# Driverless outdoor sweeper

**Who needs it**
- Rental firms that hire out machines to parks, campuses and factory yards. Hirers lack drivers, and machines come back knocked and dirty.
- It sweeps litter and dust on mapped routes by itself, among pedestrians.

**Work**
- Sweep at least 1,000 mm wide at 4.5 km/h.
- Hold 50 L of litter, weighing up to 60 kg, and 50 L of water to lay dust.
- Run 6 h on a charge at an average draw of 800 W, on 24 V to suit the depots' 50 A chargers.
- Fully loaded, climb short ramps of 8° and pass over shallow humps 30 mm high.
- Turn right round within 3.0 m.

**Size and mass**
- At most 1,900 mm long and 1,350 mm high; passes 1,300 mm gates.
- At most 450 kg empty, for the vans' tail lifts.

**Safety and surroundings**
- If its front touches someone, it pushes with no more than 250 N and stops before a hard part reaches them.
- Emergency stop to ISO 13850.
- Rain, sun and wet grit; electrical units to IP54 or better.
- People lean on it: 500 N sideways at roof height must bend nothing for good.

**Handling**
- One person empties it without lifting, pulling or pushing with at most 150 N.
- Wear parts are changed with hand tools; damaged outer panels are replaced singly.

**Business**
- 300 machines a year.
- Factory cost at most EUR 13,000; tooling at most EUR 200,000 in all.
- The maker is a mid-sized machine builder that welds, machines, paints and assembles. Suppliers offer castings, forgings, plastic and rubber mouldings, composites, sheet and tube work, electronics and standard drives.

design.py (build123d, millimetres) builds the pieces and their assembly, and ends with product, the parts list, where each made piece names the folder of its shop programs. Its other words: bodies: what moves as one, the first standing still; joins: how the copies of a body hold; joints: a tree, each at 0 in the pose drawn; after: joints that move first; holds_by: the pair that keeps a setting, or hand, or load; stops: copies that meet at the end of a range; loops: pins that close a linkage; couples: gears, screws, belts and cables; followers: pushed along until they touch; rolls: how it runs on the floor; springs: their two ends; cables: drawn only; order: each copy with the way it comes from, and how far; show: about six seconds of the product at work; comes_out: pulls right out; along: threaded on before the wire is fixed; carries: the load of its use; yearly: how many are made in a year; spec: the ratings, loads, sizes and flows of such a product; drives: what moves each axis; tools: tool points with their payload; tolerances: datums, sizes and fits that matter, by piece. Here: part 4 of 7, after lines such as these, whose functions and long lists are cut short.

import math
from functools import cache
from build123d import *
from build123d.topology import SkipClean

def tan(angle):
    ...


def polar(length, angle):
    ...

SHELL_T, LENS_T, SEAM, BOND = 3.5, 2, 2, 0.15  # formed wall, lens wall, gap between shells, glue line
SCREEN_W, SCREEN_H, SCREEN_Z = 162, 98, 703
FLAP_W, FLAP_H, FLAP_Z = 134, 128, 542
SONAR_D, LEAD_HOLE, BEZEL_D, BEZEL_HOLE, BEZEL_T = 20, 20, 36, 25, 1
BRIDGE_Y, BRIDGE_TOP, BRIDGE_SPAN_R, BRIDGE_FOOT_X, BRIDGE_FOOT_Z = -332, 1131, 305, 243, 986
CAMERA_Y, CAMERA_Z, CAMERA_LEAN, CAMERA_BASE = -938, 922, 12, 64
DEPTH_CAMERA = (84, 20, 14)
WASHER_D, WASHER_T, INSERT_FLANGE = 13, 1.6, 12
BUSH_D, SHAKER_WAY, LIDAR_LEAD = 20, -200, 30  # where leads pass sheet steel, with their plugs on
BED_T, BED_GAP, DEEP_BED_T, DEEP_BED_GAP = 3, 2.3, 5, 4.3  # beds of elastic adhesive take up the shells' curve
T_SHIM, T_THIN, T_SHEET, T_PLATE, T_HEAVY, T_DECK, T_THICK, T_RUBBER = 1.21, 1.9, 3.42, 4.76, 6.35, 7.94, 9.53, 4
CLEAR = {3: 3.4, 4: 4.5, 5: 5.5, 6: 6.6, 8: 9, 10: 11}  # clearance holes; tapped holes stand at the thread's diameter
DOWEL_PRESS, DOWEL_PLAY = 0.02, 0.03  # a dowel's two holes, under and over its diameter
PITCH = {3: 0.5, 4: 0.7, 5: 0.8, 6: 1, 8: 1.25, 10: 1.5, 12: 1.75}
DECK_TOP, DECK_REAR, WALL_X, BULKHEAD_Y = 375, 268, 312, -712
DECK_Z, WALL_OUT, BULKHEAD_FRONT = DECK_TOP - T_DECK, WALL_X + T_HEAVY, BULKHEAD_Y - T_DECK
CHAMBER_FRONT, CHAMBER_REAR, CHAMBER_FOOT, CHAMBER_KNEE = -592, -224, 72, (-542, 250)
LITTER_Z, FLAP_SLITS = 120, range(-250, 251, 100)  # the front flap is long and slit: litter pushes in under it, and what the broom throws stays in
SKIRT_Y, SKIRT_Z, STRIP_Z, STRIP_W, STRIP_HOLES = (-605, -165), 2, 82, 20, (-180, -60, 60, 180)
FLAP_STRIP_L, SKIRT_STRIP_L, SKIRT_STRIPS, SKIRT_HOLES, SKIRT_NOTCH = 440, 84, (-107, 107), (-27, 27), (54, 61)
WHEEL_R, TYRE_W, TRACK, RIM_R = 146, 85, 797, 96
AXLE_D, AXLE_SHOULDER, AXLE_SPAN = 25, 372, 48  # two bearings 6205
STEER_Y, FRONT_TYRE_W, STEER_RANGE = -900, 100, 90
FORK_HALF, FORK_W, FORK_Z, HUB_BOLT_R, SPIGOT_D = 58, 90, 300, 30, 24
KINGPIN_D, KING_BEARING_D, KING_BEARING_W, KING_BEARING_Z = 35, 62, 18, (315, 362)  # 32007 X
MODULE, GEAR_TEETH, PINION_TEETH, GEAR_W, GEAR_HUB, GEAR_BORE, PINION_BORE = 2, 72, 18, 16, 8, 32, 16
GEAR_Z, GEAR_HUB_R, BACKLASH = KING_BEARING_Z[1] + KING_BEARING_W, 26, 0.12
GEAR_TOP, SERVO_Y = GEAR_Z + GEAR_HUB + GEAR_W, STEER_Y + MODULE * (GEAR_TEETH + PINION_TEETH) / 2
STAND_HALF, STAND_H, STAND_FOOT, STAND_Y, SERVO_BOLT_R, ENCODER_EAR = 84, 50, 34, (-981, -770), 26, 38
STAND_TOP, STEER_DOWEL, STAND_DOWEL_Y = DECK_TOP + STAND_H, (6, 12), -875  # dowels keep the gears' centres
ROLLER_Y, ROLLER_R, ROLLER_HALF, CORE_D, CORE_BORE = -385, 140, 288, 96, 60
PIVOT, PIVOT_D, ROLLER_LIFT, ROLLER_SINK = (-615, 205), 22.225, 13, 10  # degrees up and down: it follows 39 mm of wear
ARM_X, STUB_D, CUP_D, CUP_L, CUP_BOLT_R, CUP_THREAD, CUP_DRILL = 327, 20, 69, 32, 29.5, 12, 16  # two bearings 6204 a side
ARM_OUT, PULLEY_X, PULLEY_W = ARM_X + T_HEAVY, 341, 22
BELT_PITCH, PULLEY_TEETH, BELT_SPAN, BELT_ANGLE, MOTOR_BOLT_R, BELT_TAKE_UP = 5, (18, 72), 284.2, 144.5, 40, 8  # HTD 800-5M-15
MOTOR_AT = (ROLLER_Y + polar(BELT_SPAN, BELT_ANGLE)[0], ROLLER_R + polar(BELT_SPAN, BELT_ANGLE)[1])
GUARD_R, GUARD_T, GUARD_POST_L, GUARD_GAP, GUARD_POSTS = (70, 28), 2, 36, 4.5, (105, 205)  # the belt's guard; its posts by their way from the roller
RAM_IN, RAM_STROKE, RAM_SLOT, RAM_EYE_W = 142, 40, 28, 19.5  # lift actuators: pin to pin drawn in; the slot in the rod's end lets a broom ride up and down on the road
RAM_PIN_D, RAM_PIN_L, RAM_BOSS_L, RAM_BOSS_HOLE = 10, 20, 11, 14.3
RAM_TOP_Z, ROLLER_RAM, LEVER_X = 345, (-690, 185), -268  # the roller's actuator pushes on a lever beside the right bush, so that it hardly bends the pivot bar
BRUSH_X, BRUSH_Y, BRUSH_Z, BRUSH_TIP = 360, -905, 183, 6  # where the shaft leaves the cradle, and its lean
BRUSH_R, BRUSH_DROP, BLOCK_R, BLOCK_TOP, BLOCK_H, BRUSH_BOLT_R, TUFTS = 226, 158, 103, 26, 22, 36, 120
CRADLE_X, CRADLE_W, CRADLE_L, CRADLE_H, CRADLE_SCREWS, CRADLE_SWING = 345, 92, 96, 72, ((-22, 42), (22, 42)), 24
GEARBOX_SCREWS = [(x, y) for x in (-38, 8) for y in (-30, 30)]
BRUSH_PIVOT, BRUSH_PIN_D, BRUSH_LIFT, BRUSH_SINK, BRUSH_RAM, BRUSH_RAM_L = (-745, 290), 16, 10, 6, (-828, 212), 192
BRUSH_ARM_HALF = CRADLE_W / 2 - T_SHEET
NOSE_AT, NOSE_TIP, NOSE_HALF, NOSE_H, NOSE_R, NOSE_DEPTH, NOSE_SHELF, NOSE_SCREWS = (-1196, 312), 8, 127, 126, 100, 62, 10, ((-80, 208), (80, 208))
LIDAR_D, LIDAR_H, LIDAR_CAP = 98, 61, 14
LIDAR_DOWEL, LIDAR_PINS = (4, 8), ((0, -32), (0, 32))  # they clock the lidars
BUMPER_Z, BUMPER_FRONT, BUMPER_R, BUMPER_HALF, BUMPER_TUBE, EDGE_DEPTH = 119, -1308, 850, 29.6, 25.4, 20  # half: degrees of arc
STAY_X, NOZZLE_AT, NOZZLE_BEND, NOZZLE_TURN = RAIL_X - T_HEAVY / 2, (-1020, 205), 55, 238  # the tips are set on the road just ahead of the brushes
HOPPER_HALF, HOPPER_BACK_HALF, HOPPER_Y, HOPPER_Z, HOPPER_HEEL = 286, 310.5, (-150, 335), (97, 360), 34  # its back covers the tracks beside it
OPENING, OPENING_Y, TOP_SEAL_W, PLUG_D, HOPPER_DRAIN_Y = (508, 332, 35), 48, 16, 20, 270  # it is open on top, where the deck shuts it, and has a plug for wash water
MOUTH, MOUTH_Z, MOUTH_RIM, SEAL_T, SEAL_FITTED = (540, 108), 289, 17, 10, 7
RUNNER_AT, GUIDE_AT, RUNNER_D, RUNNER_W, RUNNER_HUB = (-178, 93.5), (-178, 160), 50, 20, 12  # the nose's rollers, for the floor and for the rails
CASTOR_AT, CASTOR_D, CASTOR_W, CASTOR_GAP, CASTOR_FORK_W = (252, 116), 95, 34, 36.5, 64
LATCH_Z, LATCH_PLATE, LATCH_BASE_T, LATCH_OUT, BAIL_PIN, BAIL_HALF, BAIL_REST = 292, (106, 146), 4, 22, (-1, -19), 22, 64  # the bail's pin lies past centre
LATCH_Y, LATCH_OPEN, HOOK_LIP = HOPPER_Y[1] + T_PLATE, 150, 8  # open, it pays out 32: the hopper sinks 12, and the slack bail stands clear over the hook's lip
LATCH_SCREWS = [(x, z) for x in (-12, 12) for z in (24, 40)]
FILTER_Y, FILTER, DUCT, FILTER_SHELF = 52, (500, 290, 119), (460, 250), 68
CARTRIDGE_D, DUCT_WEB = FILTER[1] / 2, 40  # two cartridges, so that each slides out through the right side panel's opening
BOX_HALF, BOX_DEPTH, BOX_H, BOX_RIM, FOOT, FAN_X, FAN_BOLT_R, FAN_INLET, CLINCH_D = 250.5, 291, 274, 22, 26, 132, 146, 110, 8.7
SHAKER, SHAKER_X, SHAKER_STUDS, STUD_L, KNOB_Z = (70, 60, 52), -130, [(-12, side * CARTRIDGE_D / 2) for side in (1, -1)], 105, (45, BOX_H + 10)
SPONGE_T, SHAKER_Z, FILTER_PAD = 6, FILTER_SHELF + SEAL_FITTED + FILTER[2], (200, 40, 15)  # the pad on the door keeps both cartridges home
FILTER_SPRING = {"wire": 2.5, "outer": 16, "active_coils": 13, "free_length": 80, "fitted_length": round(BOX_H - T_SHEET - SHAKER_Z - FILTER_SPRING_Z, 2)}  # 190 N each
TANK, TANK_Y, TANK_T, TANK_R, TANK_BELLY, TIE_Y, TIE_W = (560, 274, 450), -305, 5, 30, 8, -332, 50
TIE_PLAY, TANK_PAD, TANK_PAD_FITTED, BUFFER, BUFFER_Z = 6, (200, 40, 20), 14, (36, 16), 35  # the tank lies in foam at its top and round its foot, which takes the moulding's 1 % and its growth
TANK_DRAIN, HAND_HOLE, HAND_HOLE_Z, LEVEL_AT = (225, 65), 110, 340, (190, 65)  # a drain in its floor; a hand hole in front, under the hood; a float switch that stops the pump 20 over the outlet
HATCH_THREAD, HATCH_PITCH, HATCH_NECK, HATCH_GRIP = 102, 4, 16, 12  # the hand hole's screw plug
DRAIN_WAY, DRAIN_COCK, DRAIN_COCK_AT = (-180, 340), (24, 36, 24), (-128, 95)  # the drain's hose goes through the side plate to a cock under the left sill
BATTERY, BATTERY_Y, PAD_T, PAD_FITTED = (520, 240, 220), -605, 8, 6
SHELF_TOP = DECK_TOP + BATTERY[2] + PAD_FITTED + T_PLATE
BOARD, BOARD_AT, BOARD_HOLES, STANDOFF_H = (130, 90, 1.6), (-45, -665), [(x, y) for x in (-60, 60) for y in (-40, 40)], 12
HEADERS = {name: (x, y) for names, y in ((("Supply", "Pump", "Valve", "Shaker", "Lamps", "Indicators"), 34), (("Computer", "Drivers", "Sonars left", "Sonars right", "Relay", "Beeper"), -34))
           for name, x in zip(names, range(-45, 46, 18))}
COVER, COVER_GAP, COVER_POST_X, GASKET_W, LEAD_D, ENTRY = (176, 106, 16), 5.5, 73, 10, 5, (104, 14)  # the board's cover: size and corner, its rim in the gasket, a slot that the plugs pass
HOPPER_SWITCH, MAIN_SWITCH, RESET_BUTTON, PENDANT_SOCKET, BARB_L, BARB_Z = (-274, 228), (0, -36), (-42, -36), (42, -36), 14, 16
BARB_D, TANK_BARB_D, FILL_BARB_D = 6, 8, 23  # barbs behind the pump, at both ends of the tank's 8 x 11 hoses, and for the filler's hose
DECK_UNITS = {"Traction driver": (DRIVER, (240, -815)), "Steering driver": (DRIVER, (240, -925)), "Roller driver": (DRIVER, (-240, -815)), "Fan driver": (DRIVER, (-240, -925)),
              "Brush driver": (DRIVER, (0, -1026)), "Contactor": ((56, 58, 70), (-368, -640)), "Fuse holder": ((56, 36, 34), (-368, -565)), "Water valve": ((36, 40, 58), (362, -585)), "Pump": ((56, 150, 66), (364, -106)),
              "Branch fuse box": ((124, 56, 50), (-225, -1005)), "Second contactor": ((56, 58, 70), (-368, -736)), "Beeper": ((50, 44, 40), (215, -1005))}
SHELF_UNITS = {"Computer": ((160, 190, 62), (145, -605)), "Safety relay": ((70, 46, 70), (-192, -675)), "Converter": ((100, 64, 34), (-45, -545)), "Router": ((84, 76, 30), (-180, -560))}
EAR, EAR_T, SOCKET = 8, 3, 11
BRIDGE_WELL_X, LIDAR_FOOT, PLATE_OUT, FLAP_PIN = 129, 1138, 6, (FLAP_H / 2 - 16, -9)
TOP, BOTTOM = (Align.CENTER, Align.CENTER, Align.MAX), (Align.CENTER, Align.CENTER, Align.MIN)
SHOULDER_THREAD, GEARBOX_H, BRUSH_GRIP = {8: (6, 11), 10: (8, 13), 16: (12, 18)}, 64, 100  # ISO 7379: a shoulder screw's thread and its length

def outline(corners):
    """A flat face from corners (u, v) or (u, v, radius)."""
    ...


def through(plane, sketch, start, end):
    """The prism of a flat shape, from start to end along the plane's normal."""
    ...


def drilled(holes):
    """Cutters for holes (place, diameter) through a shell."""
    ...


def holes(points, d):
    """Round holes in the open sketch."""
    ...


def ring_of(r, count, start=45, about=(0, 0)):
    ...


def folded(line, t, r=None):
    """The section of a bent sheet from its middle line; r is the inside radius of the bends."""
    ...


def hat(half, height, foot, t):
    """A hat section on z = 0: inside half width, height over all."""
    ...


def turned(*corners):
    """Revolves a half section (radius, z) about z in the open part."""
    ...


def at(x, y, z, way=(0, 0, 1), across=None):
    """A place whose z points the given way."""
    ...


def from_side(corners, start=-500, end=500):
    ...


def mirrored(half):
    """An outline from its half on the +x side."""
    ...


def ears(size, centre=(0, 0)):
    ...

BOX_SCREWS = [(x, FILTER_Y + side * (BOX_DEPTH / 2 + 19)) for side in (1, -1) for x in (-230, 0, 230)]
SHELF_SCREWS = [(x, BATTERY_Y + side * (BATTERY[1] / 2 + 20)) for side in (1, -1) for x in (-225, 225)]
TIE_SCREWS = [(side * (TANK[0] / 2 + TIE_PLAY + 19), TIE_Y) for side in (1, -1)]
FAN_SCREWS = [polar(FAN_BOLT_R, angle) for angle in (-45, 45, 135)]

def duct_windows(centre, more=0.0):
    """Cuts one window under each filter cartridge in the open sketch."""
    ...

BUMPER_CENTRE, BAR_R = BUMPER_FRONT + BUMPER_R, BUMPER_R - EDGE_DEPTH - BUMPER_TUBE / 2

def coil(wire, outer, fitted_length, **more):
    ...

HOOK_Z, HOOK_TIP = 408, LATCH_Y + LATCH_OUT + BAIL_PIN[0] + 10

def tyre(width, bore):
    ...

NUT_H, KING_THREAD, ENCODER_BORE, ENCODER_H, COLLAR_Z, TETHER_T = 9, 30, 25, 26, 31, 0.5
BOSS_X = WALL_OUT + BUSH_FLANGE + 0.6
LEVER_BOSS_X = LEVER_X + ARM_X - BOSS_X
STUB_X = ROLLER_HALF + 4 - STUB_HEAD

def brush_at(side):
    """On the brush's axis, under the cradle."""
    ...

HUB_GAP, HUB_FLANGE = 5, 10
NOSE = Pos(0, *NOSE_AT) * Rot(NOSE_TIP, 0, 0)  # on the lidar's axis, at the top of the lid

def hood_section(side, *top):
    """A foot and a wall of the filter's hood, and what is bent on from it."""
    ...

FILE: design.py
def make_filter_hood():
    """Rear wall and top; the front wall is welded on, since the whole hat is too deep for the brake."""
    with BuildPart() as hood:
        with BuildSketch(Plane.YZ):
            add(hood_section(1, (0, BOX_H - T_SHEET / 2), (-BOX_DEPTH - 1.5 * T_SHEET, BOX_H - T_SHEET / 2)))
        extrude(amount=BOX_HALF, both=True)
        with BuildSketch():
            for points, d in (([(x, y - FILTER_Y) for x, y in BOX_SCREWS[:3]], CLEAR[6]), ([(FAN_X, 0)], FAN_INLET), ([(FAN_X - x, -y) for x, y in FAN_SCREWS], CLINCH_D), ([(SHAKER_WAY, 0)], BUSH_D), (SHAKER_STUDS, 11)):
                with Locations(*points):
                    Circle(d / 2)
        extrude(amount=BOX_H, mode=Mode.SUBTRACT)
    return hood.part


def make_filter_wall():
    with BuildPart() as wall:
        with BuildSketch(Plane.YZ):
            add(hood_section(-1, (0, BOX_H - T_SHEET - 0.1)))
        extrude(amount=BOX_HALF, both=True)
        with Locations(*((x, y - FILTER_Y, T_SHEET) for x, y in BOX_SCREWS[3:])):
            Hole(CLEAR[6] / 2, T_SHEET)
    return wall.part


def make_filter_shelf():
    """Welded in the hood; it lifts the cartridges to the height of the side panel's opening."""
    with BuildPart() as shelf:
        with BuildSketch():
            Rectangle(2 * BOX_HALF, BOX_DEPTH - 0.2)
            duct_windows(0)
        extrude(amount=T_SHEET)
    return shelf.part


def make_filter_end():
    with BuildPart() as end:
        with BuildSketch(Plane.YZ):
            half = BOX_DEPTH / 2 + T_SHEET
            add(outline([(-half, 0), (half, 0), (half, BOX_H, 7), (-half, BOX_H)]))
        extrude(amount=T_SHEET)
    return end.part


def door_plate(low, t, window, hole):
    """Frame, gasket and door at the hood's right end: x runs along the robot, y up from the deck."""
    with BuildPart() as plate:
        with BuildSketch():
            add(mirrored([(BOX_DEPTH / 2 + BOX_RIM, z, 6) for z in (low, BOX_H + BOX_RIM)]))
            if window:
                add(mirrored([(BOX_DEPTH / 2 - 0.5, z, 3) for z in (FILTER_SHELF, BOX_H - T_SHEET - 1)]), mode=Mode.SUBTRACT)
            holes([(0, z) for z in KNOB_Z], hole)
        extrude(amount=t)
    return plate.part


def make_filter_frame():
    return door_plate(0, T_SHEET, True, CLINCH_D)


def make_door_gasket():
    return door_plate(KNOB_Z[0] - 14, PAD_T, True, 8)


def make_filter_door():
    return door_plate(KNOB_Z[0] - 14, T_SHEET, False, CLEAR[6])


def make_shaker_frame():
    """Floats on the cartridges under two springs: it presses their rims all round, and two bars rap the pleats. The wing nuts on its studs lift it off them."""
    (w, d), rim, spine, bar, stud_x = (size - 4 for size in FILTER[:2]), 16, 20, 10, SHAKER_STUDS[0][0]
    with BuildPart() as frame:
        with BuildSketch():
            RectangleRounded(w, d, 6)
            for left, right in ((rim - w / 2, stud_x - spine), (stud_x + spine, w / 2 - rim)):
                for near, far in ((spine, CARTRIDGE_D / 2 - bar / 2), (CARTRIDGE_D / 2 + bar / 2, d / 2 - rim)):
                    with Locations(*(((left + right) / 2, side * (near + far) / 2) for side in (1, -1))):
                        RectangleRounded(right - left, far - near, 8, mode=Mode.SUBTRACT)
            holes(SHAKER_STUDS, 8)
            holes(ears(SHAKER, (SHAKER_X, 0)), 4)
        extrude(amount=T_HEAVY)
    return frame.part


@cache
def make_filter_spring():
    return coil(**FILTER_SPRING)


def tank_body(depth=0.0):
    """Bellied, so that its walls are stiff and leave the mould."""
    w, d, h = TANK
    with BuildPart() as tank:
        for z, less in ((depth, TANK_BELLY), (h / 2, 0), (h - depth, TANK_BELLY)):
            with BuildSketch(Plane.XY.offset(z)):
                RectangleRounded(w - 2 * (less + depth), d - 2 * (less + depth), 2 * TANK_R - less - depth)
        loft(ruled=True)
        fillet([e for f in tank.faces().filter_by(Plane.XY) for e in f.edges()], TANK_R - depth)
    return tank.part


def on_tank_wall(x, z, way):
    """A place on the tank's front (way -1) or rear wall."""
    lean = 2 * TANK_BELLY / TANK[2]
    return at(x, way * (TANK[1] / 2 - lean * abs(z - TANK[2] / 2)), z, (0, way, math.copysign(lean, z - TANK[2] / 2)))


TANK_PORTS = (at(0, 70, TANK[2]), at(TANK[0] / 2 - TANK_BELLY * (1 - 2 * 45 / TANK[2]), 72, 45, (1, 0, -2 * TANK_BELLY / TANK[2])), at(-150, 70, TANK[2]),
              at(*TANK_DRAIN, 0, (0, 0, -1)), on_tank_wall(*LEVEL_AT, 1))  # inlet, outlet, vent, drain, level switch
TANK_PORT_D, HAND_HOLE_AT = (25, 12, 12, 12, 22), on_tank_wall(0, HAND_HOLE_Z, -1)


def make_water_tank():
    with BuildPart() as tank:
        add(tank_body())
        add(tank_body(TANK_T), mode=Mode.SUBTRACT)
        add(drilled([*zip(TANK_PORTS, TANK_PORT_D), (HAND_HOLE_AT, HAND_HOLE)]), mode=Mode.SUBTRACT)
    return tank.part


def make_tank_tie():
    with BuildPart() as tie:
        with BuildSketch(Plane.XZ):
            add(hat(TANK[0] / 2 + TIE_PLAY, TANK[2] + TANK_PAD_FITTED + T_SHEET, FOOT, T_SHEET))
        extrude(amount=TIE_W / 2, both=True)
        with Locations(*((x, 0, T_SHEET) for x, y in TIE_SCREWS)):
            Hole(CLEAR[6] / 2, T_SHEET)
    return tie.part


SHELF_LEG_Y = BATTERY[1] / 2 + 1


def make_shelf():
    """It holds the battery down and carries the electronics."""
    with BuildPart() as shelf:
        with BuildSketch():
            with Locations((0, BATTERY_Y)):
                RectangleRounded(BATTERY[0], 2 * (SHELF_LEG_Y + T_SHEET + 2), 3)
            holes([p for size, centre in SHELF_UNITS.values() for p in ears(size, centre)], 4)
            holes([(BOARD_AT[0] + x, BOARD_AT[1] + y) for x, y in BOARD_HOLES], 4.2)
            holes([(BOARD_AT[0] + side * COVER_POST_X, BOARD_AT[1]) for side in (1, -1)], 5)
        extrude(amount=T_PLATE)
    return shelf.part


@cache
def make_shelf_leg():
    y = SHELF_LEG_Y + T_SHEET / 2
    with BuildPart() as leg:
        with BuildSketch(Plane.YZ):
            add(folded([(y, SHELF_TOP - T_PLATE - DECK_TOP), (y, T_SHEET / 2), (y + FOOT, T_SHEET / 2)], T_SHEET))
        extrude(amount=BATTERY[0] / 2 - 5, both=True)
        with Locations(*((x, y - BATTERY_Y, T_SHEET) for x, y in SHELF_SCREWS if y > BATTERY_Y)):
            Hole(CLEAR[6] / 2, T_SHEET)
    return leg.part


def foam_block(w, d, t):
    with BuildPart() as pad:
        with BuildSketch():
            RectangleRounded(w, d, 3)
        extrude(amount=t)
    return pad.part


@cache
def make_foam_pad():
    return foam_block(20, BATTERY[1] - 20, PAD_T)


@cache
def make_tank_pad():
    return foam_block(*TANK_PAD)


@cache
def make_tank_buffer():
    return foam_block(*BUFFER, PAD_T)


def make_filter_pad():
    return foam_block(*FILTER_PAD)


def make_control_board():
    with BuildPart() as board:
        with BuildSketch():
            Rectangle(*BOARD[:2])
            holes(BOARD_HOLES, 3.2)
        extrude(amount=BOARD[2])
    return board.part


def cover_body(depth=0.0, foot=COVER_GAP):
    """z = 0 lies on the shelf."""
    with BuildPart() as body:
        for z in (foot, GUARD_POST_L + GUARD_T - depth):
            with BuildSketch(Plane.XY.offset(z)):
                less = depth + z * tan(3)
                RectangleRounded(COVER[0] - 2 * less, COVER[1] - 2 * less, COVER[2] - less)
        loft(ruled=True)
        fillet(body.faces().sort_by(Axis.Z)[-1].edges(), 6 - depth)
    return body.part


ENTRIES, COVER_POSTS = [(0, y) for y in sorted({y for x, y in HEADERS.values()})], [(side * COVER_POST_X, 0) for side in (1, -1)]


def make_board_cover():
    """Keeps rain and dust off the control board. The plugs go through its two slots, and split strips then close round the leads."""
    with BuildPart() as cover:
        add(cover_body())
        add(cover_body(GUARD_T, 0), mode=Mode.SUBTRACT)
        with BuildSketch(Plane.XY.offset(GUARD_POST_L)):
            with Locations(*ENTRIES):
                SlotOverall(*ENTRY)
            with Locations(*COVER_POSTS):
                Circle(CLEAR[5] / 2)
        extrude(amount=GUARD_T, mode=Mode.SUBTRACT)
    return cover.part


def make_cover_gasket():
    with BuildPart() as gasket:
        with BuildSketch():
            for more, mode in ((GASKET_W / 2, Mode.ADD), (-GASKET_W / 2, Mode.SUBTRACT)):
                more -= GUARD_T / 2
                RectangleRounded(COVER[0] + 2 * more, COVER[1] + 2 * more, COVER[2] + more, mode=mode)
        extrude(amount=PAD_T)
    return gasket.part


# ================================================================ bought: standard parts
@cache
def screw(kind, d, length):
    """ISO 7380, 4762 or 7379 (there d is the shoulder): the head bears on z = 0, the shank points to -z."""
    head_d, head_h, key = {"ISO7380": {3: (5.7, 1.65, 2), 4: (7.6, 2.2, 2.5), 5: (9.5, 2.75, 3), 6: (10.5, 3.3, 4)}, "ISO4762": {4: (7, 4, 3), 5: (8.5, 5, 4), 6: (10, 6, 5), 8: (13, 8, 6), 10: (16, 10, 8)}, "ISO7379": {8: (13, 5.5, 4), 10: (16, 7, 5), 16: (24, 11, 8)}}[kind][d]
    head = [(head_d / 2, 0), (head_d / 2, 0.15 * head_h), (0.38 * head_d, 0.7 * head_h), (0.24 * head_d, head_h)] if kind == "ISO7380" else [(head_d / 2, 0), (head_d / 2, 0.9 * head_h), (0.45 * head_d, head_h)]
    shank = [(0, -length), (0.4 * d, -length), (d / 2, 0.1 * d - length), (d / 2, 0)]
    if kind == "ISO7379":
        thread, more = SHOULDER_THREAD[d]
        shank = [(0, -length - more), (thread / 2, -length - more), (thread / 2, -length), (d / 2 - 0.02, -length), (d / 2 - 0.02, 0)]
    with BuildPart() as part:
        turned(*shank, *head, (0, head_h))
        with BuildSketch(Plane.XY.offset(head_h)):
            RegularPolygon(key / 2, 6, major_radius=False)
        extrude(amount=-0.55 * head_h, mode=Mode.SUBTRACT)
    return part.part


@cache
def nut(d, flats, height):
    with BuildPart() as part:
        with BuildSketch():
            RegularPolygon(flats / 2, 6, major_radius=False)
            holes([(0, 0)], d)
        extrude(amount=height)
    return part.part


@cache
def ring(bore, outer, height):
    with BuildPart() as part:
        Cylinder(outer / 2, height, align=BOTTOM)
        Cylinder(bore / 2, height, align=BOTTOM, mode=Mode.SUBTRACT)
    return part.part


@cache
def bearing_ring(bore, outer, width, inner):
    pitch_r, gap = (bore + outer) / 4, -0.025 if inner else 0.025
    race = [(pitch_r + out + gap, width / 2 + up + math.copysign(gap, up)) for out, up in ((-2, -3), (1.5, -1.5), (1.5, 1.5), (-2, 3))]
    seat_r, edge = (bore / 2, 0.5) if inner else (outer / 2, -0.5)
    return round_part((seat_r + edge, 0), (race[0][0], 0), *race, (race[0][0], width), (seat_r + edge, width), (seat_r, width - 0.5), (seat_r, 0.5))


def insert(d, length):
    return round_part((d / 2, 0), (d / 2 + 0.5, 0), (d / 2 + 0.5, -length), (d / 2, -length))


def make_set_screw():
    return round_part((0, 0), (2, 0), (2, -4.4), (1.3, -5), (0, -5))


@cache
def make_flanged_insert():
    """The flange lies behind the liner, under z = 0."""
    return round_part((3, -3), (INSERT_FLANGE / 2, -3), (INSERT_FLANGE / 2, 0), (3.51, 0), (3.51, 3), (3, 3))


def dowel(d, length):
    return round_part((0, 0), (0.4 * d, 0), (d / 2, 0.1 * d), (d / 2, length - 0.1 * d), (0.4 * d, length), (0, length))


@cache
def make_stud():
    return round_part((0, -STUD_L), (4, -STUD_L), (4, 0), (0, 0))


@cache
def make_wing_nut():
    with BuildPart() as part:
        turned((0, 0), (8, 0), (6.5, 10.4), (0, 10.4))
        add([Rot(0, 0, turn) * through(Plane.XZ, outline([(5, 1), (12, 3), (20, 13, 4), (20, 20.8, 4), (12, 20.8, 4), (5, 10)]), -1.6, 1.6) for turn in (0, 180)])
        blind([(0, 0)], 0, 1, 8, 10.4)
    return part.part


@cache
def make_star_knob():
    with BuildPart() as knob:
        turned((0, -20), (3, -20), (3, 0), (7, 0), (7, 10), (16, 13), (16, 21, 2), (0, 21))
        with PolarLocations(18.5, 7):
            Cylinder(5, 50, mode=Mode.SUBTRACT)
    return knob.part


@cache
def make_flanged_bush():
    r = BRUSH_PIN_D / 2
    return round_part((r + 0.01, -11), (r + 0.7, -11), (r + 1, -10.4), (r + 1, 0), (12, 0), (12, 1), (r + 0.01, 1))


@cache
def round_part(*corners):
    with BuildPart() as part:
        turned(*corners)
    return part.part


@cache
def make_taper_cone():
    return round_part((KINGPIN_D / 2, 0), (27, 0), (27, 4), (23.5, KING_BEARING_W), (KINGPIN_D / 2, KING_BEARING_W))


@cache
def make_taper_cup():
    return round_part((27.05, 4), (KING_BEARING_D / 2, 4), (KING_BEARING_D / 2, KING_BEARING_W), (23.55, KING_BEARING_W))


def make_lock_nut():
    with BuildPart() as part:
        add(ring(KING_THREAD, 45, NUT_H))
        with PolarLocations(22.5, 4):
            Box(4, 5, 20, mode=Mode.SUBTRACT)
    return part.part


@cache
def parallel_key(length, width, depth, height):
    with BuildPart() as key:
        with BuildSketch(Plane.XY.offset(-depth)):
            SlotOverall(length - 0.04, width - 0.02)
        extrude(amount=height)
    return key.part


def keyed_shaft(corners, d, key_w, key_out, key_z):
    """A bought shaft with its key on +x."""
    with BuildPart() as shaft:
        turned(*corners)
        with Locations((d / 2 + key_out, 0, sum(key_z) / 2)):
            Box(key_w, key_w - 0.04, abs(key_z[1] - key_z[0]), align=(Align.MAX, Align.CENTER, Align.CENTER))
    return shaft.part


def blind(points, z, way, d, depth):
    """Cuts holes in a bought part from the face at z."""
    add([Solid.make_cylinder(d / 2, depth, Plane((*p, z), z_dir=(0, 0, way))) for p in points], mode=Mode.SUBTRACT)


def tapped(points, z, way, d, depth):
    return [{"male": False, "d": d, "pitch": PITCH[d], "from": [*p, z], "to": [*p, z + way * depth]} for p in points]


# ================================================================ bought: drives
def make_wheel_drive_stator():
    """The leads leave one spigot; the knob on the other lets the brake off by hand."""
    r, leg = SPIGOT_D / 2, FORK_HALF + T_THICK
    with BuildPart() as stator:
        half = [(r, FORK_HALF), (38, FORK_HALF), (39, 46), (72, 44, 4), (72, 36), (78, 36)]
        knob = [(0, leg + 24), (18, leg + 24, 3), (18, leg + 12), (r, leg + 10)]
        turned(*knob, *half, *((c[0], -c[1], *c[2:]) for c in half[::-1]), (r, -leg - 38, 2), (0, -leg - 38))
        for way in (1, -1):
            blind(ring_of(HUB_BOLT_R, 4), way * FORK_HALF, -way, 8, 20)
    return stator.part


def make_wheel_drive_rim():
    half = [(72.5, 36.1), (72.5, 41), (90, 41, 3), (93, 46), (100, 46), (100, 44)]
    return round_part((78.05, 36.1), *half, *((c[0], -c[1], *c[2:]) for c in half[::-1]), (78.05, -36.1))


def make_front_tyre():
    return tyre(FRONT_TYRE_W, 100)


def make_servo_case():
    with BuildPart() as case:
        turned((10.05, -3), (18, -3), (18, 0), (31, 0), (31, 74), (0, 74), (0, 30.1), (13.05, 30.1), (13.05, 9.9), (10.05, 9.9))
        with BuildSketch(Plane.XY.offset(74)):
            RectangleRounded(60, 60, 9)
        extrude(amount=98)
        with Locations((0, 0, 172)):
            Cylinder(27, 26, align=BOTTOM)  # encoder and brake
        with Locations((36, 0, 150)):
            Box(14, 24, 26)  # the socket
        blind(ring_of(SERVO_BOLT_R, 4), 0, 1, 5, 12)
    return case.part


SERVO_DROP = STAND_TOP - GEAR_TOP - 1


def make_servo_shaft():
    end = -SERVO_DROP - GEAR_W - 1.5
    return keyed_shaft([(0, end + 18), (3, end + 18), (3, end), (7.99, end), (7.99, -SERVO_DROP), (10, -SERVO_DROP), (10, 10), (13, 10), (13, 30), (0, 30)], PINION_BORE, 5, 2, (end + 1, -SERVO_DROP - 1))


def make_encoder_case():
    """It rides on the kingpin; two leaves of spring steel keep it from turning."""
    with BuildPart() as case:
        turned((14, 2.5), (29, 2.5), (29, ENCODER_H), (14, ENCODER_H), (14, ENCODER_H - 2.9), (17.05, ENCODER_H - 2.9), (17.05, 4.9), (14, 4.9))
        leaf = folded([(ENCODER_EAR + 7, TETHER_T / 2), (ENCODER_EAR - 6, TETHER_T / 2), (ENCODER_EAR - 6, 12), (26, 12)], TETHER_T, 1)
        add([Rot(0, 0, turn) * through(Plane.XZ, leaf, -7, 7) for turn in (0, 180)])
        blind([(ENCODER_EAR, 0), (-ENCODER_EAR, 0)], 0, 1, CLEAR[4], TETHER_T)
    return case.part


def make_encoder_rotor():
    with BuildPart() as rotor:
        turned((ENCODER_BORE / 2, 5), (17, 5), (17, ENCODER_H - 3), (13.9, ENCODER_H - 3), (13.9, ENCODER_H + 0.5), (17, ENCODER_H + 0.5), (17, COLLAR_Z + 4), (ENCODER_BORE / 2, COLLAR_Z + 4))
        with Locations(at(0, 0, COLLAR_Z, (1, 0, 0))):
            Cylinder(2, 20, align=BOTTOM, mode=Mode.SUBTRACT)
    return rotor.part


def make_roller_motor_case():
    """z = 0 is its flange; the case runs up z."""
    with BuildPart() as case:
        turned((8.05, -3), (25, -3), (25, 0), (49, 0), (49, 16), (47, 16), (47, 170), (49, 170), (49, 196, 6), (0, 196), (0, 40.1), (12.05, 40.1), (12.05, 9.9), (8.05, 9.9))
        blind(ring_of(MOTOR_BOLT_R, 4), 0, 1, 6, 14)
    return case.part


def make_roller_motor_shaft():
    seat, end = ARM_X - PULLEY_X, ARM_X - PULLEY_X - PULLEY_W + 0.5
    return keyed_shaft([(0, end + 14), (2, end + 14), (2, end), (5.99, end), (5.99, seat), (8, seat), (8, 10), (12, 10), (12, 40), (0, 40)], 12, 4, 1.5, (end + 2, seat - 2))


@cache
def make_brush_motor_case():
    """A worm gearmotor on z = 0, its motor toward +y; the same unit turned over serves the other side."""
    x = CRADLE_X - BRUSH_X
    with BuildPart() as case:
        with BuildSketch():
            with Locations((x, 0)):
                RectangleRounded(68, 94, 5)
        extrude(amount=GEARBOX_H)
        with Locations(at(x - 3, 47, GEARBOX_H / 2, (0, 1, 0))):
            Cylinder(30, 104, align=BOTTOM)
        add(round_part((0, 0), (10.05, 0), (10.05, 9.9), (14.05, 9.9), (14.05, GEARBOX_H - 9.9), (10.05, GEARBOX_H - 9.9), (10.05, GEARBOX_H), (0, GEARBOX_H)), mode=Mode.SUBTRACT)
        blind(GEARBOX_SCREWS, 0, 1, 5, 12)
        blind(GEARBOX_SCREWS, GEARBOX_H, -1, 5, 12)
    return case.part


@cache
def make_brush_motor_shaft():
    seat, end = -T_SHEET - HUB_GAP, -T_SHEET - BLOCK_TOP - HUB_FLANGE + 0.5
    return keyed_shaft([(0, end + 18), (3, end + 18), (3, end), (7.99, end), (7.99, seat), (10, seat), (10, 10), (14, 10), (14, GEARBOX_H - 10), (0, GEARBOX_H - 10)], PINION_BORE, 5, 2, (end + 2, seat - 2))


@cache
def make_ram_case():
    """Its pin is the origin and runs along x; the rod comes out at -z."""
    with BuildPart() as case:
        Cylinder(10, RAM_EYE_W, rotation=(0, 90, 0))
        Box(RAM_EYE_W, 20, 32, align=TOP)
        with BuildSketch(Plane.XY.offset(-32)):
            with Locations((0, 18)):
                SlotCenterToCenter(36, 38, rotation=90)
        extrude(amount=-22)
        with Locations((0, 0, -54)):
            Cylinder(13, RAM_IN - 54 - 24, align=TOP)
            with Locations((0, 36)):
                Cylinder(18, 50, align=TOP)
        blind([(0, 0)], 24 - RAM_IN, 1, 16.1, RAM_IN - 24 - 22)
        with Locations(at(0, 0, 0, (1, 0, 0))):
            Cylinder(RAM_PIN_D / 2 + 0.03, 40, mode=Mode.SUBTRACT)
    return case.part


@cache
def make_ram_rod():
    """The origin is the far end of its slot."""
    with BuildPart() as rod:
        with Locations((0, 0, RAM_SLOT)):
            Cylinder(8, RAM_IN - 24, align=BOTTOM)
        for width, mode in ((20, Mode.ADD), (RAM_PIN_D + 0.06, Mode.SUBTRACT)):
            with BuildSketch(Plane.YZ):
                with Locations((0, RAM_SLOT / 2)):
                    SlotCenterToCenter(RAM_SLOT, width, rotation=90)
            extrude(amount=RAM_EYE_W / 2, both=True, mode=mode)
    return rod.part


def make_fan_case():
    with BuildPart() as case:
        with BuildSketch():
            RectangleRounded(240, 240, 16)
            holes(FAN_SCREWS, CLEAR[6])
        extrude(amount=EAR_T)
        for inset, mode in ((0, Mode.ADD), (3, Mode.SUBTRACT)):
            with BuildSketch(Plane.XY.offset(EAR_T)):
                with Locations((0, -6)):
                    Circle(122 - inset)
                with Locations((-80 - inset, -83)):
                    Rectangle(160 + 2 * inset, 88 - 2 * inset)  # the outlet
            extrude(amount=80 - inset, mode=mode)
        with Locations((0, 0, 83)):
            Cylinder(50, 112, align=BOTTOM)
        with Locations((-159, -83, EAR_T)):  # the finger guard
            with GridLocations(1, 9, 1, 8):
                Box(2, 2, 78, align=BOTTOM)
        blind([(0, 0)], 0, 1, FAN_INLET, EAR_T)
        add(round_part((0, 70), (7.05, 70), (7.05, 99.9), (20.05, 99.9), (20.05, 170.1), (0, 170.1)), mode=Mode.SUBTRACT)
    return case.part

def make_fan_wheel():
    with BuildPart() as wheel:
        turned((0, 60), (16, 60), (16, 72), (100, 72), (100, 75), (7, 75), (7, 100), (20, 100), (20, 170), (0, 170))
        with Locations((0, 0, 10)):
            with PolarLocations(76, 10):
                Box(46, 2, 63, rotation=(0, 0, 30), align=BOTTOM)
    return wheel.part


# ================================================================ bought: sensors, lamps and electrics
@cache
def unit(size, fins=0):
    """A closed unit on two ears, with a keyed socket on top."""
    w, d, h = size
    with BuildPart() as case:
        with BuildSketch():
            RectangleRounded(w + 4 * EAR, min(d - 8, 30), 4)
            holes(ears(size), CLEAR[4])
        extrude(amount=EAR_T)
        with BuildSketch():
            RectangleRounded(w, d, 4)
        extrude(amount=h)
        if fins:
            with Locations((0, 0, h)):
                with GridLocations((w - 16) / fins, 1, fins, 1):
                    Box((w - 16) / fins - 3, d, 16, mode=Mode.SUBTRACT)
        with Locations((0, SOCKET - d / 2, h + 4)):
            Box(0.7 * w, 2 * SOCKET - 2, 14, align=TOP)
            Box(0.7 * w - 3, 2 * SOCKET - 5, 3, align=TOP, mode=Mode.SUBTRACT)
    return case.part


def round_unit(size):
    """A motor lying along y on a foot with two ears."""
    w, d, h = size
    with BuildPart() as case:
        with BuildSketch():
            RectangleRounded(w + 4 * EAR, 30, 4)
            holes(ears(size), CLEAR[4])
        extrude(amount=EAR_T)
        Box(0.6 * w, 30, h / 2, align=BOTTOM)
        with Locations(at(0, 0, h - min(w, h - 6) / 2, (0, 1, 0))):
            Cylinder(min(w, h - 6) / 2, d)
    return case.part


def with_barbs(case, places, d=BARB_D):
    """A unit with its hose barbs."""
    with BuildPart() as part:
        add(case)
        with Locations(*places):
            Cylinder(d / 2, BARB_L, align=BOTTOM)
    return part.part


def make_pump():
    w, d, h = size = DECK_UNITS["Pump"][0]
    outlet, inlet = (at(0, side * d / 2, h - w / 2, (0, side, 0)) for side in (1, -1))
    return with_barbs(with_barbs(round_unit(size), [outlet]), [inlet], TANK_BARB_D)


def make_water_valve():
    """One inlet, and an outlet for each nozzle."""
    size = DECK_UNITS["Water valve"][0]
    return with_barbs(unit(size), [at(x, way * size[1] / 2, BARB_Z, (0, way, 0)) for x, way in ((0, 1), (9, -1), (-9, -1))])


def make_hopper_switch():
    """It looks at the hopper rim's rear corner, which sinks out of its reach as soon as the latch is opened."""
    return round_part((0, 0), (6, 0), (6, 40), (4, 40), (4, 50), (0, 50))


def make_main_switch():
    with BuildPart() as switch:
        turned((0, -32), (10.5, -32), (10.5, -16), (11, -16), (11, 0), (14.5, 0), (14.5, 7), (11, 9), (0, 9))
        Box(6, 24, 22, align=BOTTOM)
    return switch.part


@cache
def make_push_button():
    return round_part((0, -32), (10.5, -32), (10.5, -16), (11, -16), (11, 0), (14.5, 0), (14.5, 9), (10.5, 9), (10.5, 11, 1), (0, 11))


def make_pendant_socket():
    return round_part((0, -32), (10.5, -32), (10.5, -16), (11, -16), (11, 0), (14.5, 0), (14.5, 3), (11, 3), (11, 13), (8, 13), (8, 2), (0, 2))


def make_clinch_nut():
    return round_part((3, -0.9), (CLINCH_D / 2, -0.9), (CLINCH_D / 2, 0), (5.5, 0), (5.5, 4), (3, 4))


BATTERY_POLES = [(-BATTERY[0] / 2, y, 150) for y in (-60, 20, 75)]  # minus, plus, charging


def make_battery():
    with BuildPart() as pack:
        Box(*BATTERY, align=BOTTOM)
        fillet(pack.edges().filter_by(Axis.Z), 8)
        with Locations(*(at(*p, (-1, 0, 0)) for p in BATTERY_POLES)):
            Cylinder(13, 14, align=BOTTOM)
        with Locations(*((side * BATTERY[0] / 2, 0, BATTERY[2] - 30) for side in (1, -1))):
            Box(50, 110, 26, mode=Mode.SUBTRACT)  # the grips
    return pack.part


def make_filter():
    w, d, h = FILTER[0], CARTRIDGE_D - 0.2, FILTER[2]
    with BuildPart() as cartridge:
        Box(w, d, h, align=BOTTOM)
        Box(w - 36, d - 36, h, align=BOTTOM, mode=Mode.SUBTRACT)
        pleats = [(-w / 2 + 14 + (w - 28) * k / 40, 8 if k % 2 else h - 6) for k in range(41)]
        add(through(Plane.XZ, outline(pleats + [(x, z + 6) for x, z in pleats[::-1]]), 16 - d / 2, d / 2 - 16))
    return cartridge.part


@cache
def make_lidar_body():
    with BuildPart() as lidar:
        turned((0, 0), (LIDAR_D / 2, 0), (LIDAR_D / 2, LIDAR_H - LIDAR_CAP), (0, LIDAR_H - LIDAR_CAP))
        blind([(0, 0)], 0, 1, 6, 9)
        blind(LIDAR_PINS, 0, 1, LIDAR_DOWEL[0] + DOWEL_PLAY, 5)
        blind([(LIDAR_LEAD, 0)], 0, 1, 12, 8)  # its own lead comes out here, with the plug at the computer's end
    return lidar.part


@cache
def make_lidar_cap():
    return round_part((0, 0), (LIDAR_D / 2, 0), (LIDAR_D / 2, LIDAR_CAP, 2), (0, LIDAR_CAP))


@cache
def make_sonar():
    r = SONAR_D / 2 - 0.05
    return round_part((0, -26), (5, -26), (5, -18), (r, -18), (r, 0.3), (r + 1, 0.3), (r + 0.5, 1.3), (r - 2, 1.3), (r - 2, 0.6), (0, 0.6))


@cache
def make_camera():
    return round_part((0, -13), (6.95, -13), (6.95, 0.6), (5, 0.6), (4, -0.5), (0, -0.5))


def make_depth_camera():
    with BuildPart() as camera:
        Box(*DEPTH_CAMERA, align=TOP)
        with Locations((CAMERA_BASE / 2, 0), (-CAMERA_BASE / 2, 0)):
            Cylinder(6.4, 2, align=BOTTOM)
    return camera.part


@cache
def make_front_port():
    return round_part((0, -14), (LEAD_HOLE / 2 - 0.05, -14), (LEAD_HOLE / 2 - 0.05, 0.05), (35, 0.05), (34, 5, 1.5), (30, 5), (28.5, 3), (8, 4), (6, 2), (0, 2))


def make_screen():
    with BuildPart() as screen:
        with BuildSketch(Plane.XY.offset(-1.5)):
            RectangleRounded(SCREEN_W - 0.6, SCREEN_H - 0.6, 5)
        extrude(amount=-SHELL_T + 1.45)
        with Locations((0, 0, -SHELL_T - 0.05)):
            Box(SCREEN_W + 20, SCREEN_H + 18, 24, align=TOP)
    return screen.part


def make_charge_socket():
    with BuildPart() as socket:
        Box(48, 22, 34)
        with Locations((11, 0, 17), (-11, 0, 17)):
            Box(17, 15, 24, mode=Mode.SUBTRACT)
    return socket.part


@cache
def bed(length, width, t=BED_T):
    with BuildPart() as pad:
        Box(length, width, t, align=BOTTOM)
    return pad.part


@cache
def make_cable_bush():
    r = BUSH_D / 2
    return round_part((4.5, -T_SHEET), (r - 0.5, -T_SHEET), (r + 0.03, 0.6 - T_SHEET), (r + 0.03, 0), (r + 2.5, 0), (r + 2.5, 1.5), (4.5, 1.5))


def grommet(hole, bore, panel, flange, lip):
    """The panel lies between z = 0 and -panel."""
    r = hole / 2 + 0.03
    return round_part((bore / 2, -panel - 1.8), (r - 0.5, -panel - 1.8), (r + lip, -panel), (r, -panel), (r, 0), (r + flange, 0), (r + flange, 1.8), (bore / 2, 1.8))


@cache
def make_entry_strip():
    with BuildPart() as strip:
        for z, height, more in ((0, 1.8, 4), (-GUARD_T, GUARD_T, 0.06), (-GUARD_T - 1.8, 1.8, 1.2)):
            with BuildSketch(Plane.XY.offset(z)):
                SlotOverall(ENTRY[0] + more, ENTRY[1] + more)
                holes({(x, 0) for x, y in HEADERS.values()}, LEAD_D)
            extrude(amount=height)
    return strip.part


def make_flap_pin():
    return round_part((0, 0), (1.48, 0), (1.48, FLAP_W + 6), (0, FLAP_W + 6))


def make_stop_button():
    return round_part((0, -48), (10.5, -48), (10.5, -16), (11, -16), (11, 0), (14.5, 0), (14.5, 5), (11, 7), (11, 16), (20, 18), (20, 25, 3), (0, 28))


def make_sonar_bezel():
    r = BEZEL_HOLE / 2 - 0.05
    return round_part((SONAR_D / 2, -5), (r, -5), (r, 0.05), (BEZEL_D / 2, 0.05), (BEZEL_D / 2, BEZEL_T, 0.6), (SONAR_D / 2, BEZEL_T))


def make_filler():
    return round_part((9, -36), (12.45, -36), (12.45, 0.1), (22, 0.1), (22, 4, 3), (0, 6.5), (0, 2), (9, 2))


def hose_tail(d, barb):
    return round_part((d / 2 - 3, -8), (d / 2 - 0.05, -8), (d / 2 - 0.05, 0.02), (d / 2 + 6, 0.02), (d / 2 + 6, 4), (barb / 2, 4), (barb / 2, 22), (d / 2 - 3, 22))


def make_hand_hole_ring():
    r, bore = HAND_HOLE / 2, HATCH_THREAD / 2
    return round_part((bore, -7), (r - 0.05, -7), (r - 0.05, 0.02), (r + 12, 0.02), (r + 12, 4), (r + 2, 4), (r + 2, HATCH_NECK), (bore, HATCH_NECK))


def make_hand_hole_lid():
    """A screw plug with a fluted rim, which seals on the ring's neck."""
    r, shank, top = HAND_HOLE / 2, HATCH_THREAD / 2, HATCH_NECK + 6
    with BuildPart() as lid:
        turned((0, HATCH_NECK - HATCH_GRIP), (shank, HATCH_NECK - HATCH_GRIP), (shank, HATCH_NECK), (r + 6, HATCH_NECK), (r + 6, top, 2), (0, top))
        with PolarLocations(r + 9, 12):
            Cylinder(5, 50, mode=Mode.SUBTRACT)
    return lid.part


def make_level_switch():
    """It goes in from outside, and its rubber sleeve swells in the hole."""
    r = TANK_PORT_D[-1] / 2 + 0.02
    return round_part((0, -70), (8, -70), (8, -25), (5, -25), (5, -12), (r - 1, -12), (r, -8), (r, 0), (15, 0), (15, 9), (5, 9), (5, 16), (0, 16))


def make_drain_cock():
    """A ball valve on two ears: the hose comes from +y, the spout points to -y."""
    w, d, h = DRAIN_COCK
    with BuildPart() as cock:
        add(with_barbs(round_unit(DRAIN_COCK), [at(0, side * d / 2, h - (h - 6) / 2, (0, side, 0)) for side in (1, -1)], TANK_BARB_D))
        with Locations((0, 0, h - 2)):
            Cylinder(4, 6, align=BOTTOM)
        with Locations((-10, 0, h + 3)):
            Box(32, 9, 3, align=BOTTOM)
        add(at(0, -d, h - (h - 6) / 2, (0, 1, 0)) * Solid.make_cylinder(2, 2 * d), mode=Mode.SUBTRACT)
    return cock.part


@cache
def make_nozzle():
    """Its tip swivels on a ball, toward +x."""
    with BuildPart() as nozzle:
        turned((0, -16), (3, -16), (3, -T_HEAVY), (4, -T_HEAVY), (4, 0), (5, 0), (5, 12), (0, 12))
        add(nut(9, 13, 7))
        with Locations(Pos(0, 0, 15) * Rot(0, NOZZLE_BEND, 0)):
            Sphere(7)
            Cylinder(4.5, 16, align=BOTTOM)
            Cylinder(1, 16, align=BOTTOM, mode=Mode.SUBTRACT)
        blind([(0, 0)], -16, 1, 3, 32.5)
    return nozzle.part


@cache
def make_hopper_roller():
    """The axle's head lies in its recess."""
    return round_part((5.06, 0.25), (RUNNER_D / 2, 0.25, 2), (RUNNER_D / 2, RUNNER_W, 2), (10, RUNNER_W), (10, RUNNER_HUB - 0.25), (5.06, RUNNER_HUB - 0.25))


@cache
def make_blanking_plug():
    r = PLUG_D / 2
    return round_part((0, -8), (r - 1, -8), (r + 0.03, -6.5), (r + 0.03, 0), (r + 3, 0), (r + 3, 2), (0, 2))


@cache
def make_hopper_wheel():
    half = [(5.06, CASTOR_GAP / 2 - 0.3), (12, CASTOR_GAP / 2 - 0.3), (13, 8), (33, 8), (35, CASTOR_W / 2), (CASTOR_D / 2, CASTOR_W / 2, 7)]
    return round_part(*half, *((c[0], -c[1], *c[2:]) for c in half[::-1]))


# the hopper's latch lies on z = 0; y is up, and its lever turns about x
def make_latch_base():
    with BuildPart() as base:
        with BuildSketch():
            add(mirrored([(10, -14), (10, 14), (20, 14, 3), (20, 48), (BAIL_HALF + 3, 56), (BAIL_HALF + 3, BAIL_REST)]))
            holes(LATCH_SCREWS, CLEAR[4])
        extrude(amount=LATCH_BASE_T)
        with Locations((0, BAIL_REST - 1.5)):  # the lip that the open bail leans on
            Box(2 * BAIL_HALF + 6, 3, LATCH_OUT + BAIL_PIN[0] - 3.02, align=BOTTOM)
        add(from_side([(-12, LATCH_BASE_T), (16, LATCH_BASE_T), (7, LATCH_OUT + 7, 5), (-7, LATCH_OUT + 7, 5)], -5, 5))
        with Locations(at(0, 0, LATCH_OUT, (1, 0, 0))):
            Cylinder(3.05, 12, mode=Mode.SUBTRACT)
    return base.part


def make_latch_lever():
    out, down = BAIL_PIN
    with BuildPart() as lever:
        add(from_side([(8, LATCH_OUT - 7, 4), (8, LATCH_OUT + 8, 4), (down, LATCH_OUT + 12, 10), (-56, LATCH_OUT + 14), (-56, LATCH_OUT - 2), (down - 8, LATCH_OUT - 11), (down + 6, LATCH_OUT - 11)], -9, 9))
        with Locations((0, 0, LATCH_OUT)):
            Box(10.4, 46, 60, mode=Mode.SUBTRACT)
        with Locations(at(0, 0, LATCH_OUT, (1, 0, 0))):
            Cylinder(3, 18)
        with Locations(at(0, down, LATCH_OUT + out, (1, 0, 0))):
            Cylinder(3.55, 20, mode=Mode.SUBTRACT)
    return lever.part


def make_latch_grip():
    with BuildPart() as grip:
        add(from_side([(-56, LATCH_OUT - 2), (-56, LATCH_OUT + 18), (-132, LATCH_OUT + 36), (-132, LATCH_OUT + 14)], -9, 9))
        with Locations((0, -135, LATCH_OUT + 25)):
            Box(44, 8, 22)
    return grip.part


def make_latch_bail():
    """About its trunnion."""
    top = HOOK_Z + T_PLATE / 2 + 3.02 - LATCH_Z - BAIL_PIN[1]
    with BuildPart() as bail:
        with BuildLine() as path:
            FilletPolyline((BAIL_HALF, -16), (BAIL_HALF, top), (-BAIL_HALF, top), (-BAIL_HALF, -16), radius=7)
        with BuildSketch(Plane((BAIL_HALF, -16, 0), z_dir=(0, 1, 0))):
            Circle(3)
        sweep(path=path.line)
        with Locations(at(0, 0, 0, (1, 0, 0))):
            Cylinder(3.5, 2 * BAIL_HALF)
        with Locations(*(at(side * 9.2, 0, 0, (side, 0, 0)) for side in (1, -1))):
            Cylinder(6, 20, align=BOTTOM)
        with Locations(*(at(x, y, 0, (0, 1, 0)) for x in (BAIL_HALF, -BAIL_HALF) for y in (8, -8))):
            Cylinder(5.5, 5)  # the nuts that set its length
    return bail.part


# ================================================================ where the pieces stand
SIDES, DOWN = (1, -1), (0, 0, -1)


def outward(x, y, z):
    """The same place on both sides, each with its z pointing out."""
    return [at(side * x, y, z, (side, 0, 0)) for side in SIDES]


def across(x, t, y=0.0, z=0.0):
    """A plate, t thick, whose inner face lies at x on the left and at -x on the right."""
    return [Pos(x, y, z), Pos(-x - t, y, z)]


def over(points, z, way=(0, 0, 1)):
    return [at(x, y, z, way) for x, y in points]


def on_deck(name):
    return Pos(*DECK_UNITS[name][1], DECK_TOP)


def on_shelf(name):
    return Pos(*SHELF_UNITS[name][1], SHELF_TOP)


def lifting_ram(face, way, foot, length, slack):
    """Places of an actuator beside the plate's face at x: the arm's pin and the frame's, with their bosses and screws. The arm's pin lies slack from the far end of the rod's slot."""
    angle = 180 - math.degrees(math.asin((RAM_TOP_Z - foot[1]) / length))
    reach, up = polar(length, angle), (0, *polar(1, angle))
    pins, grip, out = (foot, (foot[0] + reach[0], RAM_TOP_Z)), RAM_BOSS_L + RAM_PIN_L, length + slack - RAM_IN - RAM_SLOT
    eyes = [at(face + way * (RAM_BOSS_L + grip) / 2, *pin, up) for pin in pins]
    return {"eye": eyes, "rod": eyes[0] * Pos(0, 0, -slack), "range": [out - RAM_STROKE, out], "boss": [at(face, *pin, (way, 0, 0)) for pin in pins],
            "screw": [at(face + way * grip, *pin, (way, 0, 0)) for pin in pins], "lug": at(face - T_HEAVY * (way > 0), *pins[1], (1, 0, 0))}


# Each broom's weight keeps its pin in one end of the slot: the actuator sets how low it may sink, and a hump lifts it freely.
RAMS = [*(lifting_ram(side * (CRADLE_X - BRUSH_ARM_HALF), -side, BRUSH_RAM, BRUSH_RAM_L, 0) for side in SIDES), lifting_ram(LEVER_X, 1, ROLLER_RAM, RAM_TOP_Z - ROLLER_RAM[1], RAM_SLOT)]
LUG_HALF = (BRUSH_GRIP - T_HEAVY) / 2
SKIRT_AT = [at(side * WALL_OUT, sum(SKIRT_Y) / 2, STRIP_Z, (-side, 0, 0), (0, -side, 0)) for side in SIDES]
FLAP_AT = [at(0, y + way * T_SHEET / 2, z, (0, way, 0), (-way, 0, 0)) for y, z, way in ((CHAMBER_FRONT, LITTER_Z, -1), (CHAMBER_REAR, STRIP_Z, 1))]
FLAP_STRIP_AT = [place * Pos(0, 0, T_RUBBER) for place in FLAP_AT]
SKIRT_STRIP_AT = [place * Pos(x, 0, T_RUBBER) for place in SKIRT_AT for x in SKIRT_STRIPS]
WHEEL_AT, STEER_AT, FRONT_WHEEL_AT = outward(TRACK / 2, 0, WHEEL_R), Pos(0, STEER_Y, 0), at(0, STEER_Y, WHEEL_R, (1, 0, 0))
WHEEL_BEARING_AT = [place * Pos(0, 0, z) for place in outward(AXLE_SHOULDER, 0, WHEEL_R) for z in (0, AXLE_SPAN - 15)]
KING_BEARING_AT = [STEER_AT * Pos(0, 0, KING_BEARING_Z[0]), STEER_AT * Pos(0, 0, GEAR_Z) * Rot(180, 0, 0)]
SERVO_AT, PINION_AT = Pos(0, SERVO_Y, STAND_TOP), Pos(0, SERVO_Y, GEAR_Z + GEAR_HUB - 1)
CUP_AT = [at(side * ARM_X, ROLLER_Y, ROLLER_R, (-side, 0, 0)) for side in SIDES]
STUB_AT, ROLLER_END_AT = outward(STUB_X, ROLLER_Y, ROLLER_R), outward(PULLEY_X + PULLEY_W, ROLLER_Y, ROLLER_R)
ROLLER_MOTOR_AT = at(ARM_X, *MOTOR_AT, (-1, 0, 0), (0, *polar(1, BELT_ANGLE)))
MOTOR_PULLEY_AT = at(PULLEY_X, *MOTOR_AT, (1, 0, 0), (0, *polar(1, BELT_ANGLE)))
BOSS_AT = [*outward(BOSS_X, *PIVOT), at(LEVER_BOSS_X, *PIVOT, (-1, 0, 0), DOWN)]
BRUSH_HUB_AT = [brush_at(side) * Pos(0, 0, -BLOCK_TOP - HUB_FLANGE) for side in SIDES]
BRUSH_MOTOR_AT = [brush_at(1) * Pos(0, 0, T_SHEET), brush_at(-1) * Pos(0, 0, T_SHEET + GEARBOX_H) * Rot(0, 180, 0)]
BRUSH_PIN_AT = outward(CRADLE_X + LUG_HALF + T_HEAVY, *BRUSH_PIVOT)
FLIP = Rot(180, 0, 0)
NOSE_LIDAR_AT, ROOF_LIDAR_AT, BRIDGE_AT = NOSE * Pos(0, 0, -NOSE_SHELF), Pos(0, BRIDGE_Y, LIDAR_FOOT), Pos(0, BRIDGE_Y, 0)
BUMPER_AT = Pos(0, BUMPER_CENTRE, BUMPER_Z)
CASTOR_FORK_AT = [Pos(side * (HOPPER_BACK_HALF + CASTOR_GAP / 2 + T_SHEET), *CASTOR_AT) * Rot(0, 0, 90 - 90 * side) for side in SIDES]
LATCH_AT = at(0, LATCH_Y, LATCH_Z, (0, 1, 0), (-1, 0, 0))
BAIL_AT = LATCH_AT * Pos(0, BAIL_PIN[1], LATCH_OUT + BAIL_PIN[0])
STRIP_BOLTS = [*(place * Pos(x, 0, -T_RUBBER - T_SHEET) * FLIP for place in SKIRT_STRIP_AT for x in SKIRT_HOLES), *(place * Pos(x, 0, T_SHEET) for place in FLAP_STRIP_AT for x in STRIP_HOLES)]
HOOD_AT = Pos(0, FILTER_Y, DECK_TOP)
FILTER_AT, SHAKER_FRAME_AT, FAN_AT = HOOD_AT * Pos(0, 0, FILTER_SHELF + SEAL_FITTED), HOOD_AT * Pos(0, 0, SHAKER_Z), HOOD_AT * Pos(FAN_X, 0, BOX_H) * Rot(0, 0, 180)
FILTER_FRAME_AT = at(-BOX_HALF, FILTER_Y, DECK_TOP, (-1, 0, 0), (0, -1, 0))
FILTER_DOOR_AT = FILTER_FRAME_AT * Pos(0, 0, T_SHEET + PAD_FITTED)
SHAKER_AT = SHAKER_FRAME_AT * Pos(SHAKER_X, 0, T_HEAVY)
TANK_AT, BATTERY_AT = Pos(0, TANK_Y, DECK_TOP), Pos(0, BATTERY_Y, DECK_TOP)
RUNNER_X = HOPPER_HALF - T_THICK
RUNNER_PLACES = [*outward(HOPPER_HALF, *GUIDE_AT), *(at(side * RUNNER_X, *RUNNER_AT, (-side, 0, 0)) for side in SIDES)]  # guide rollers, then floor rollers
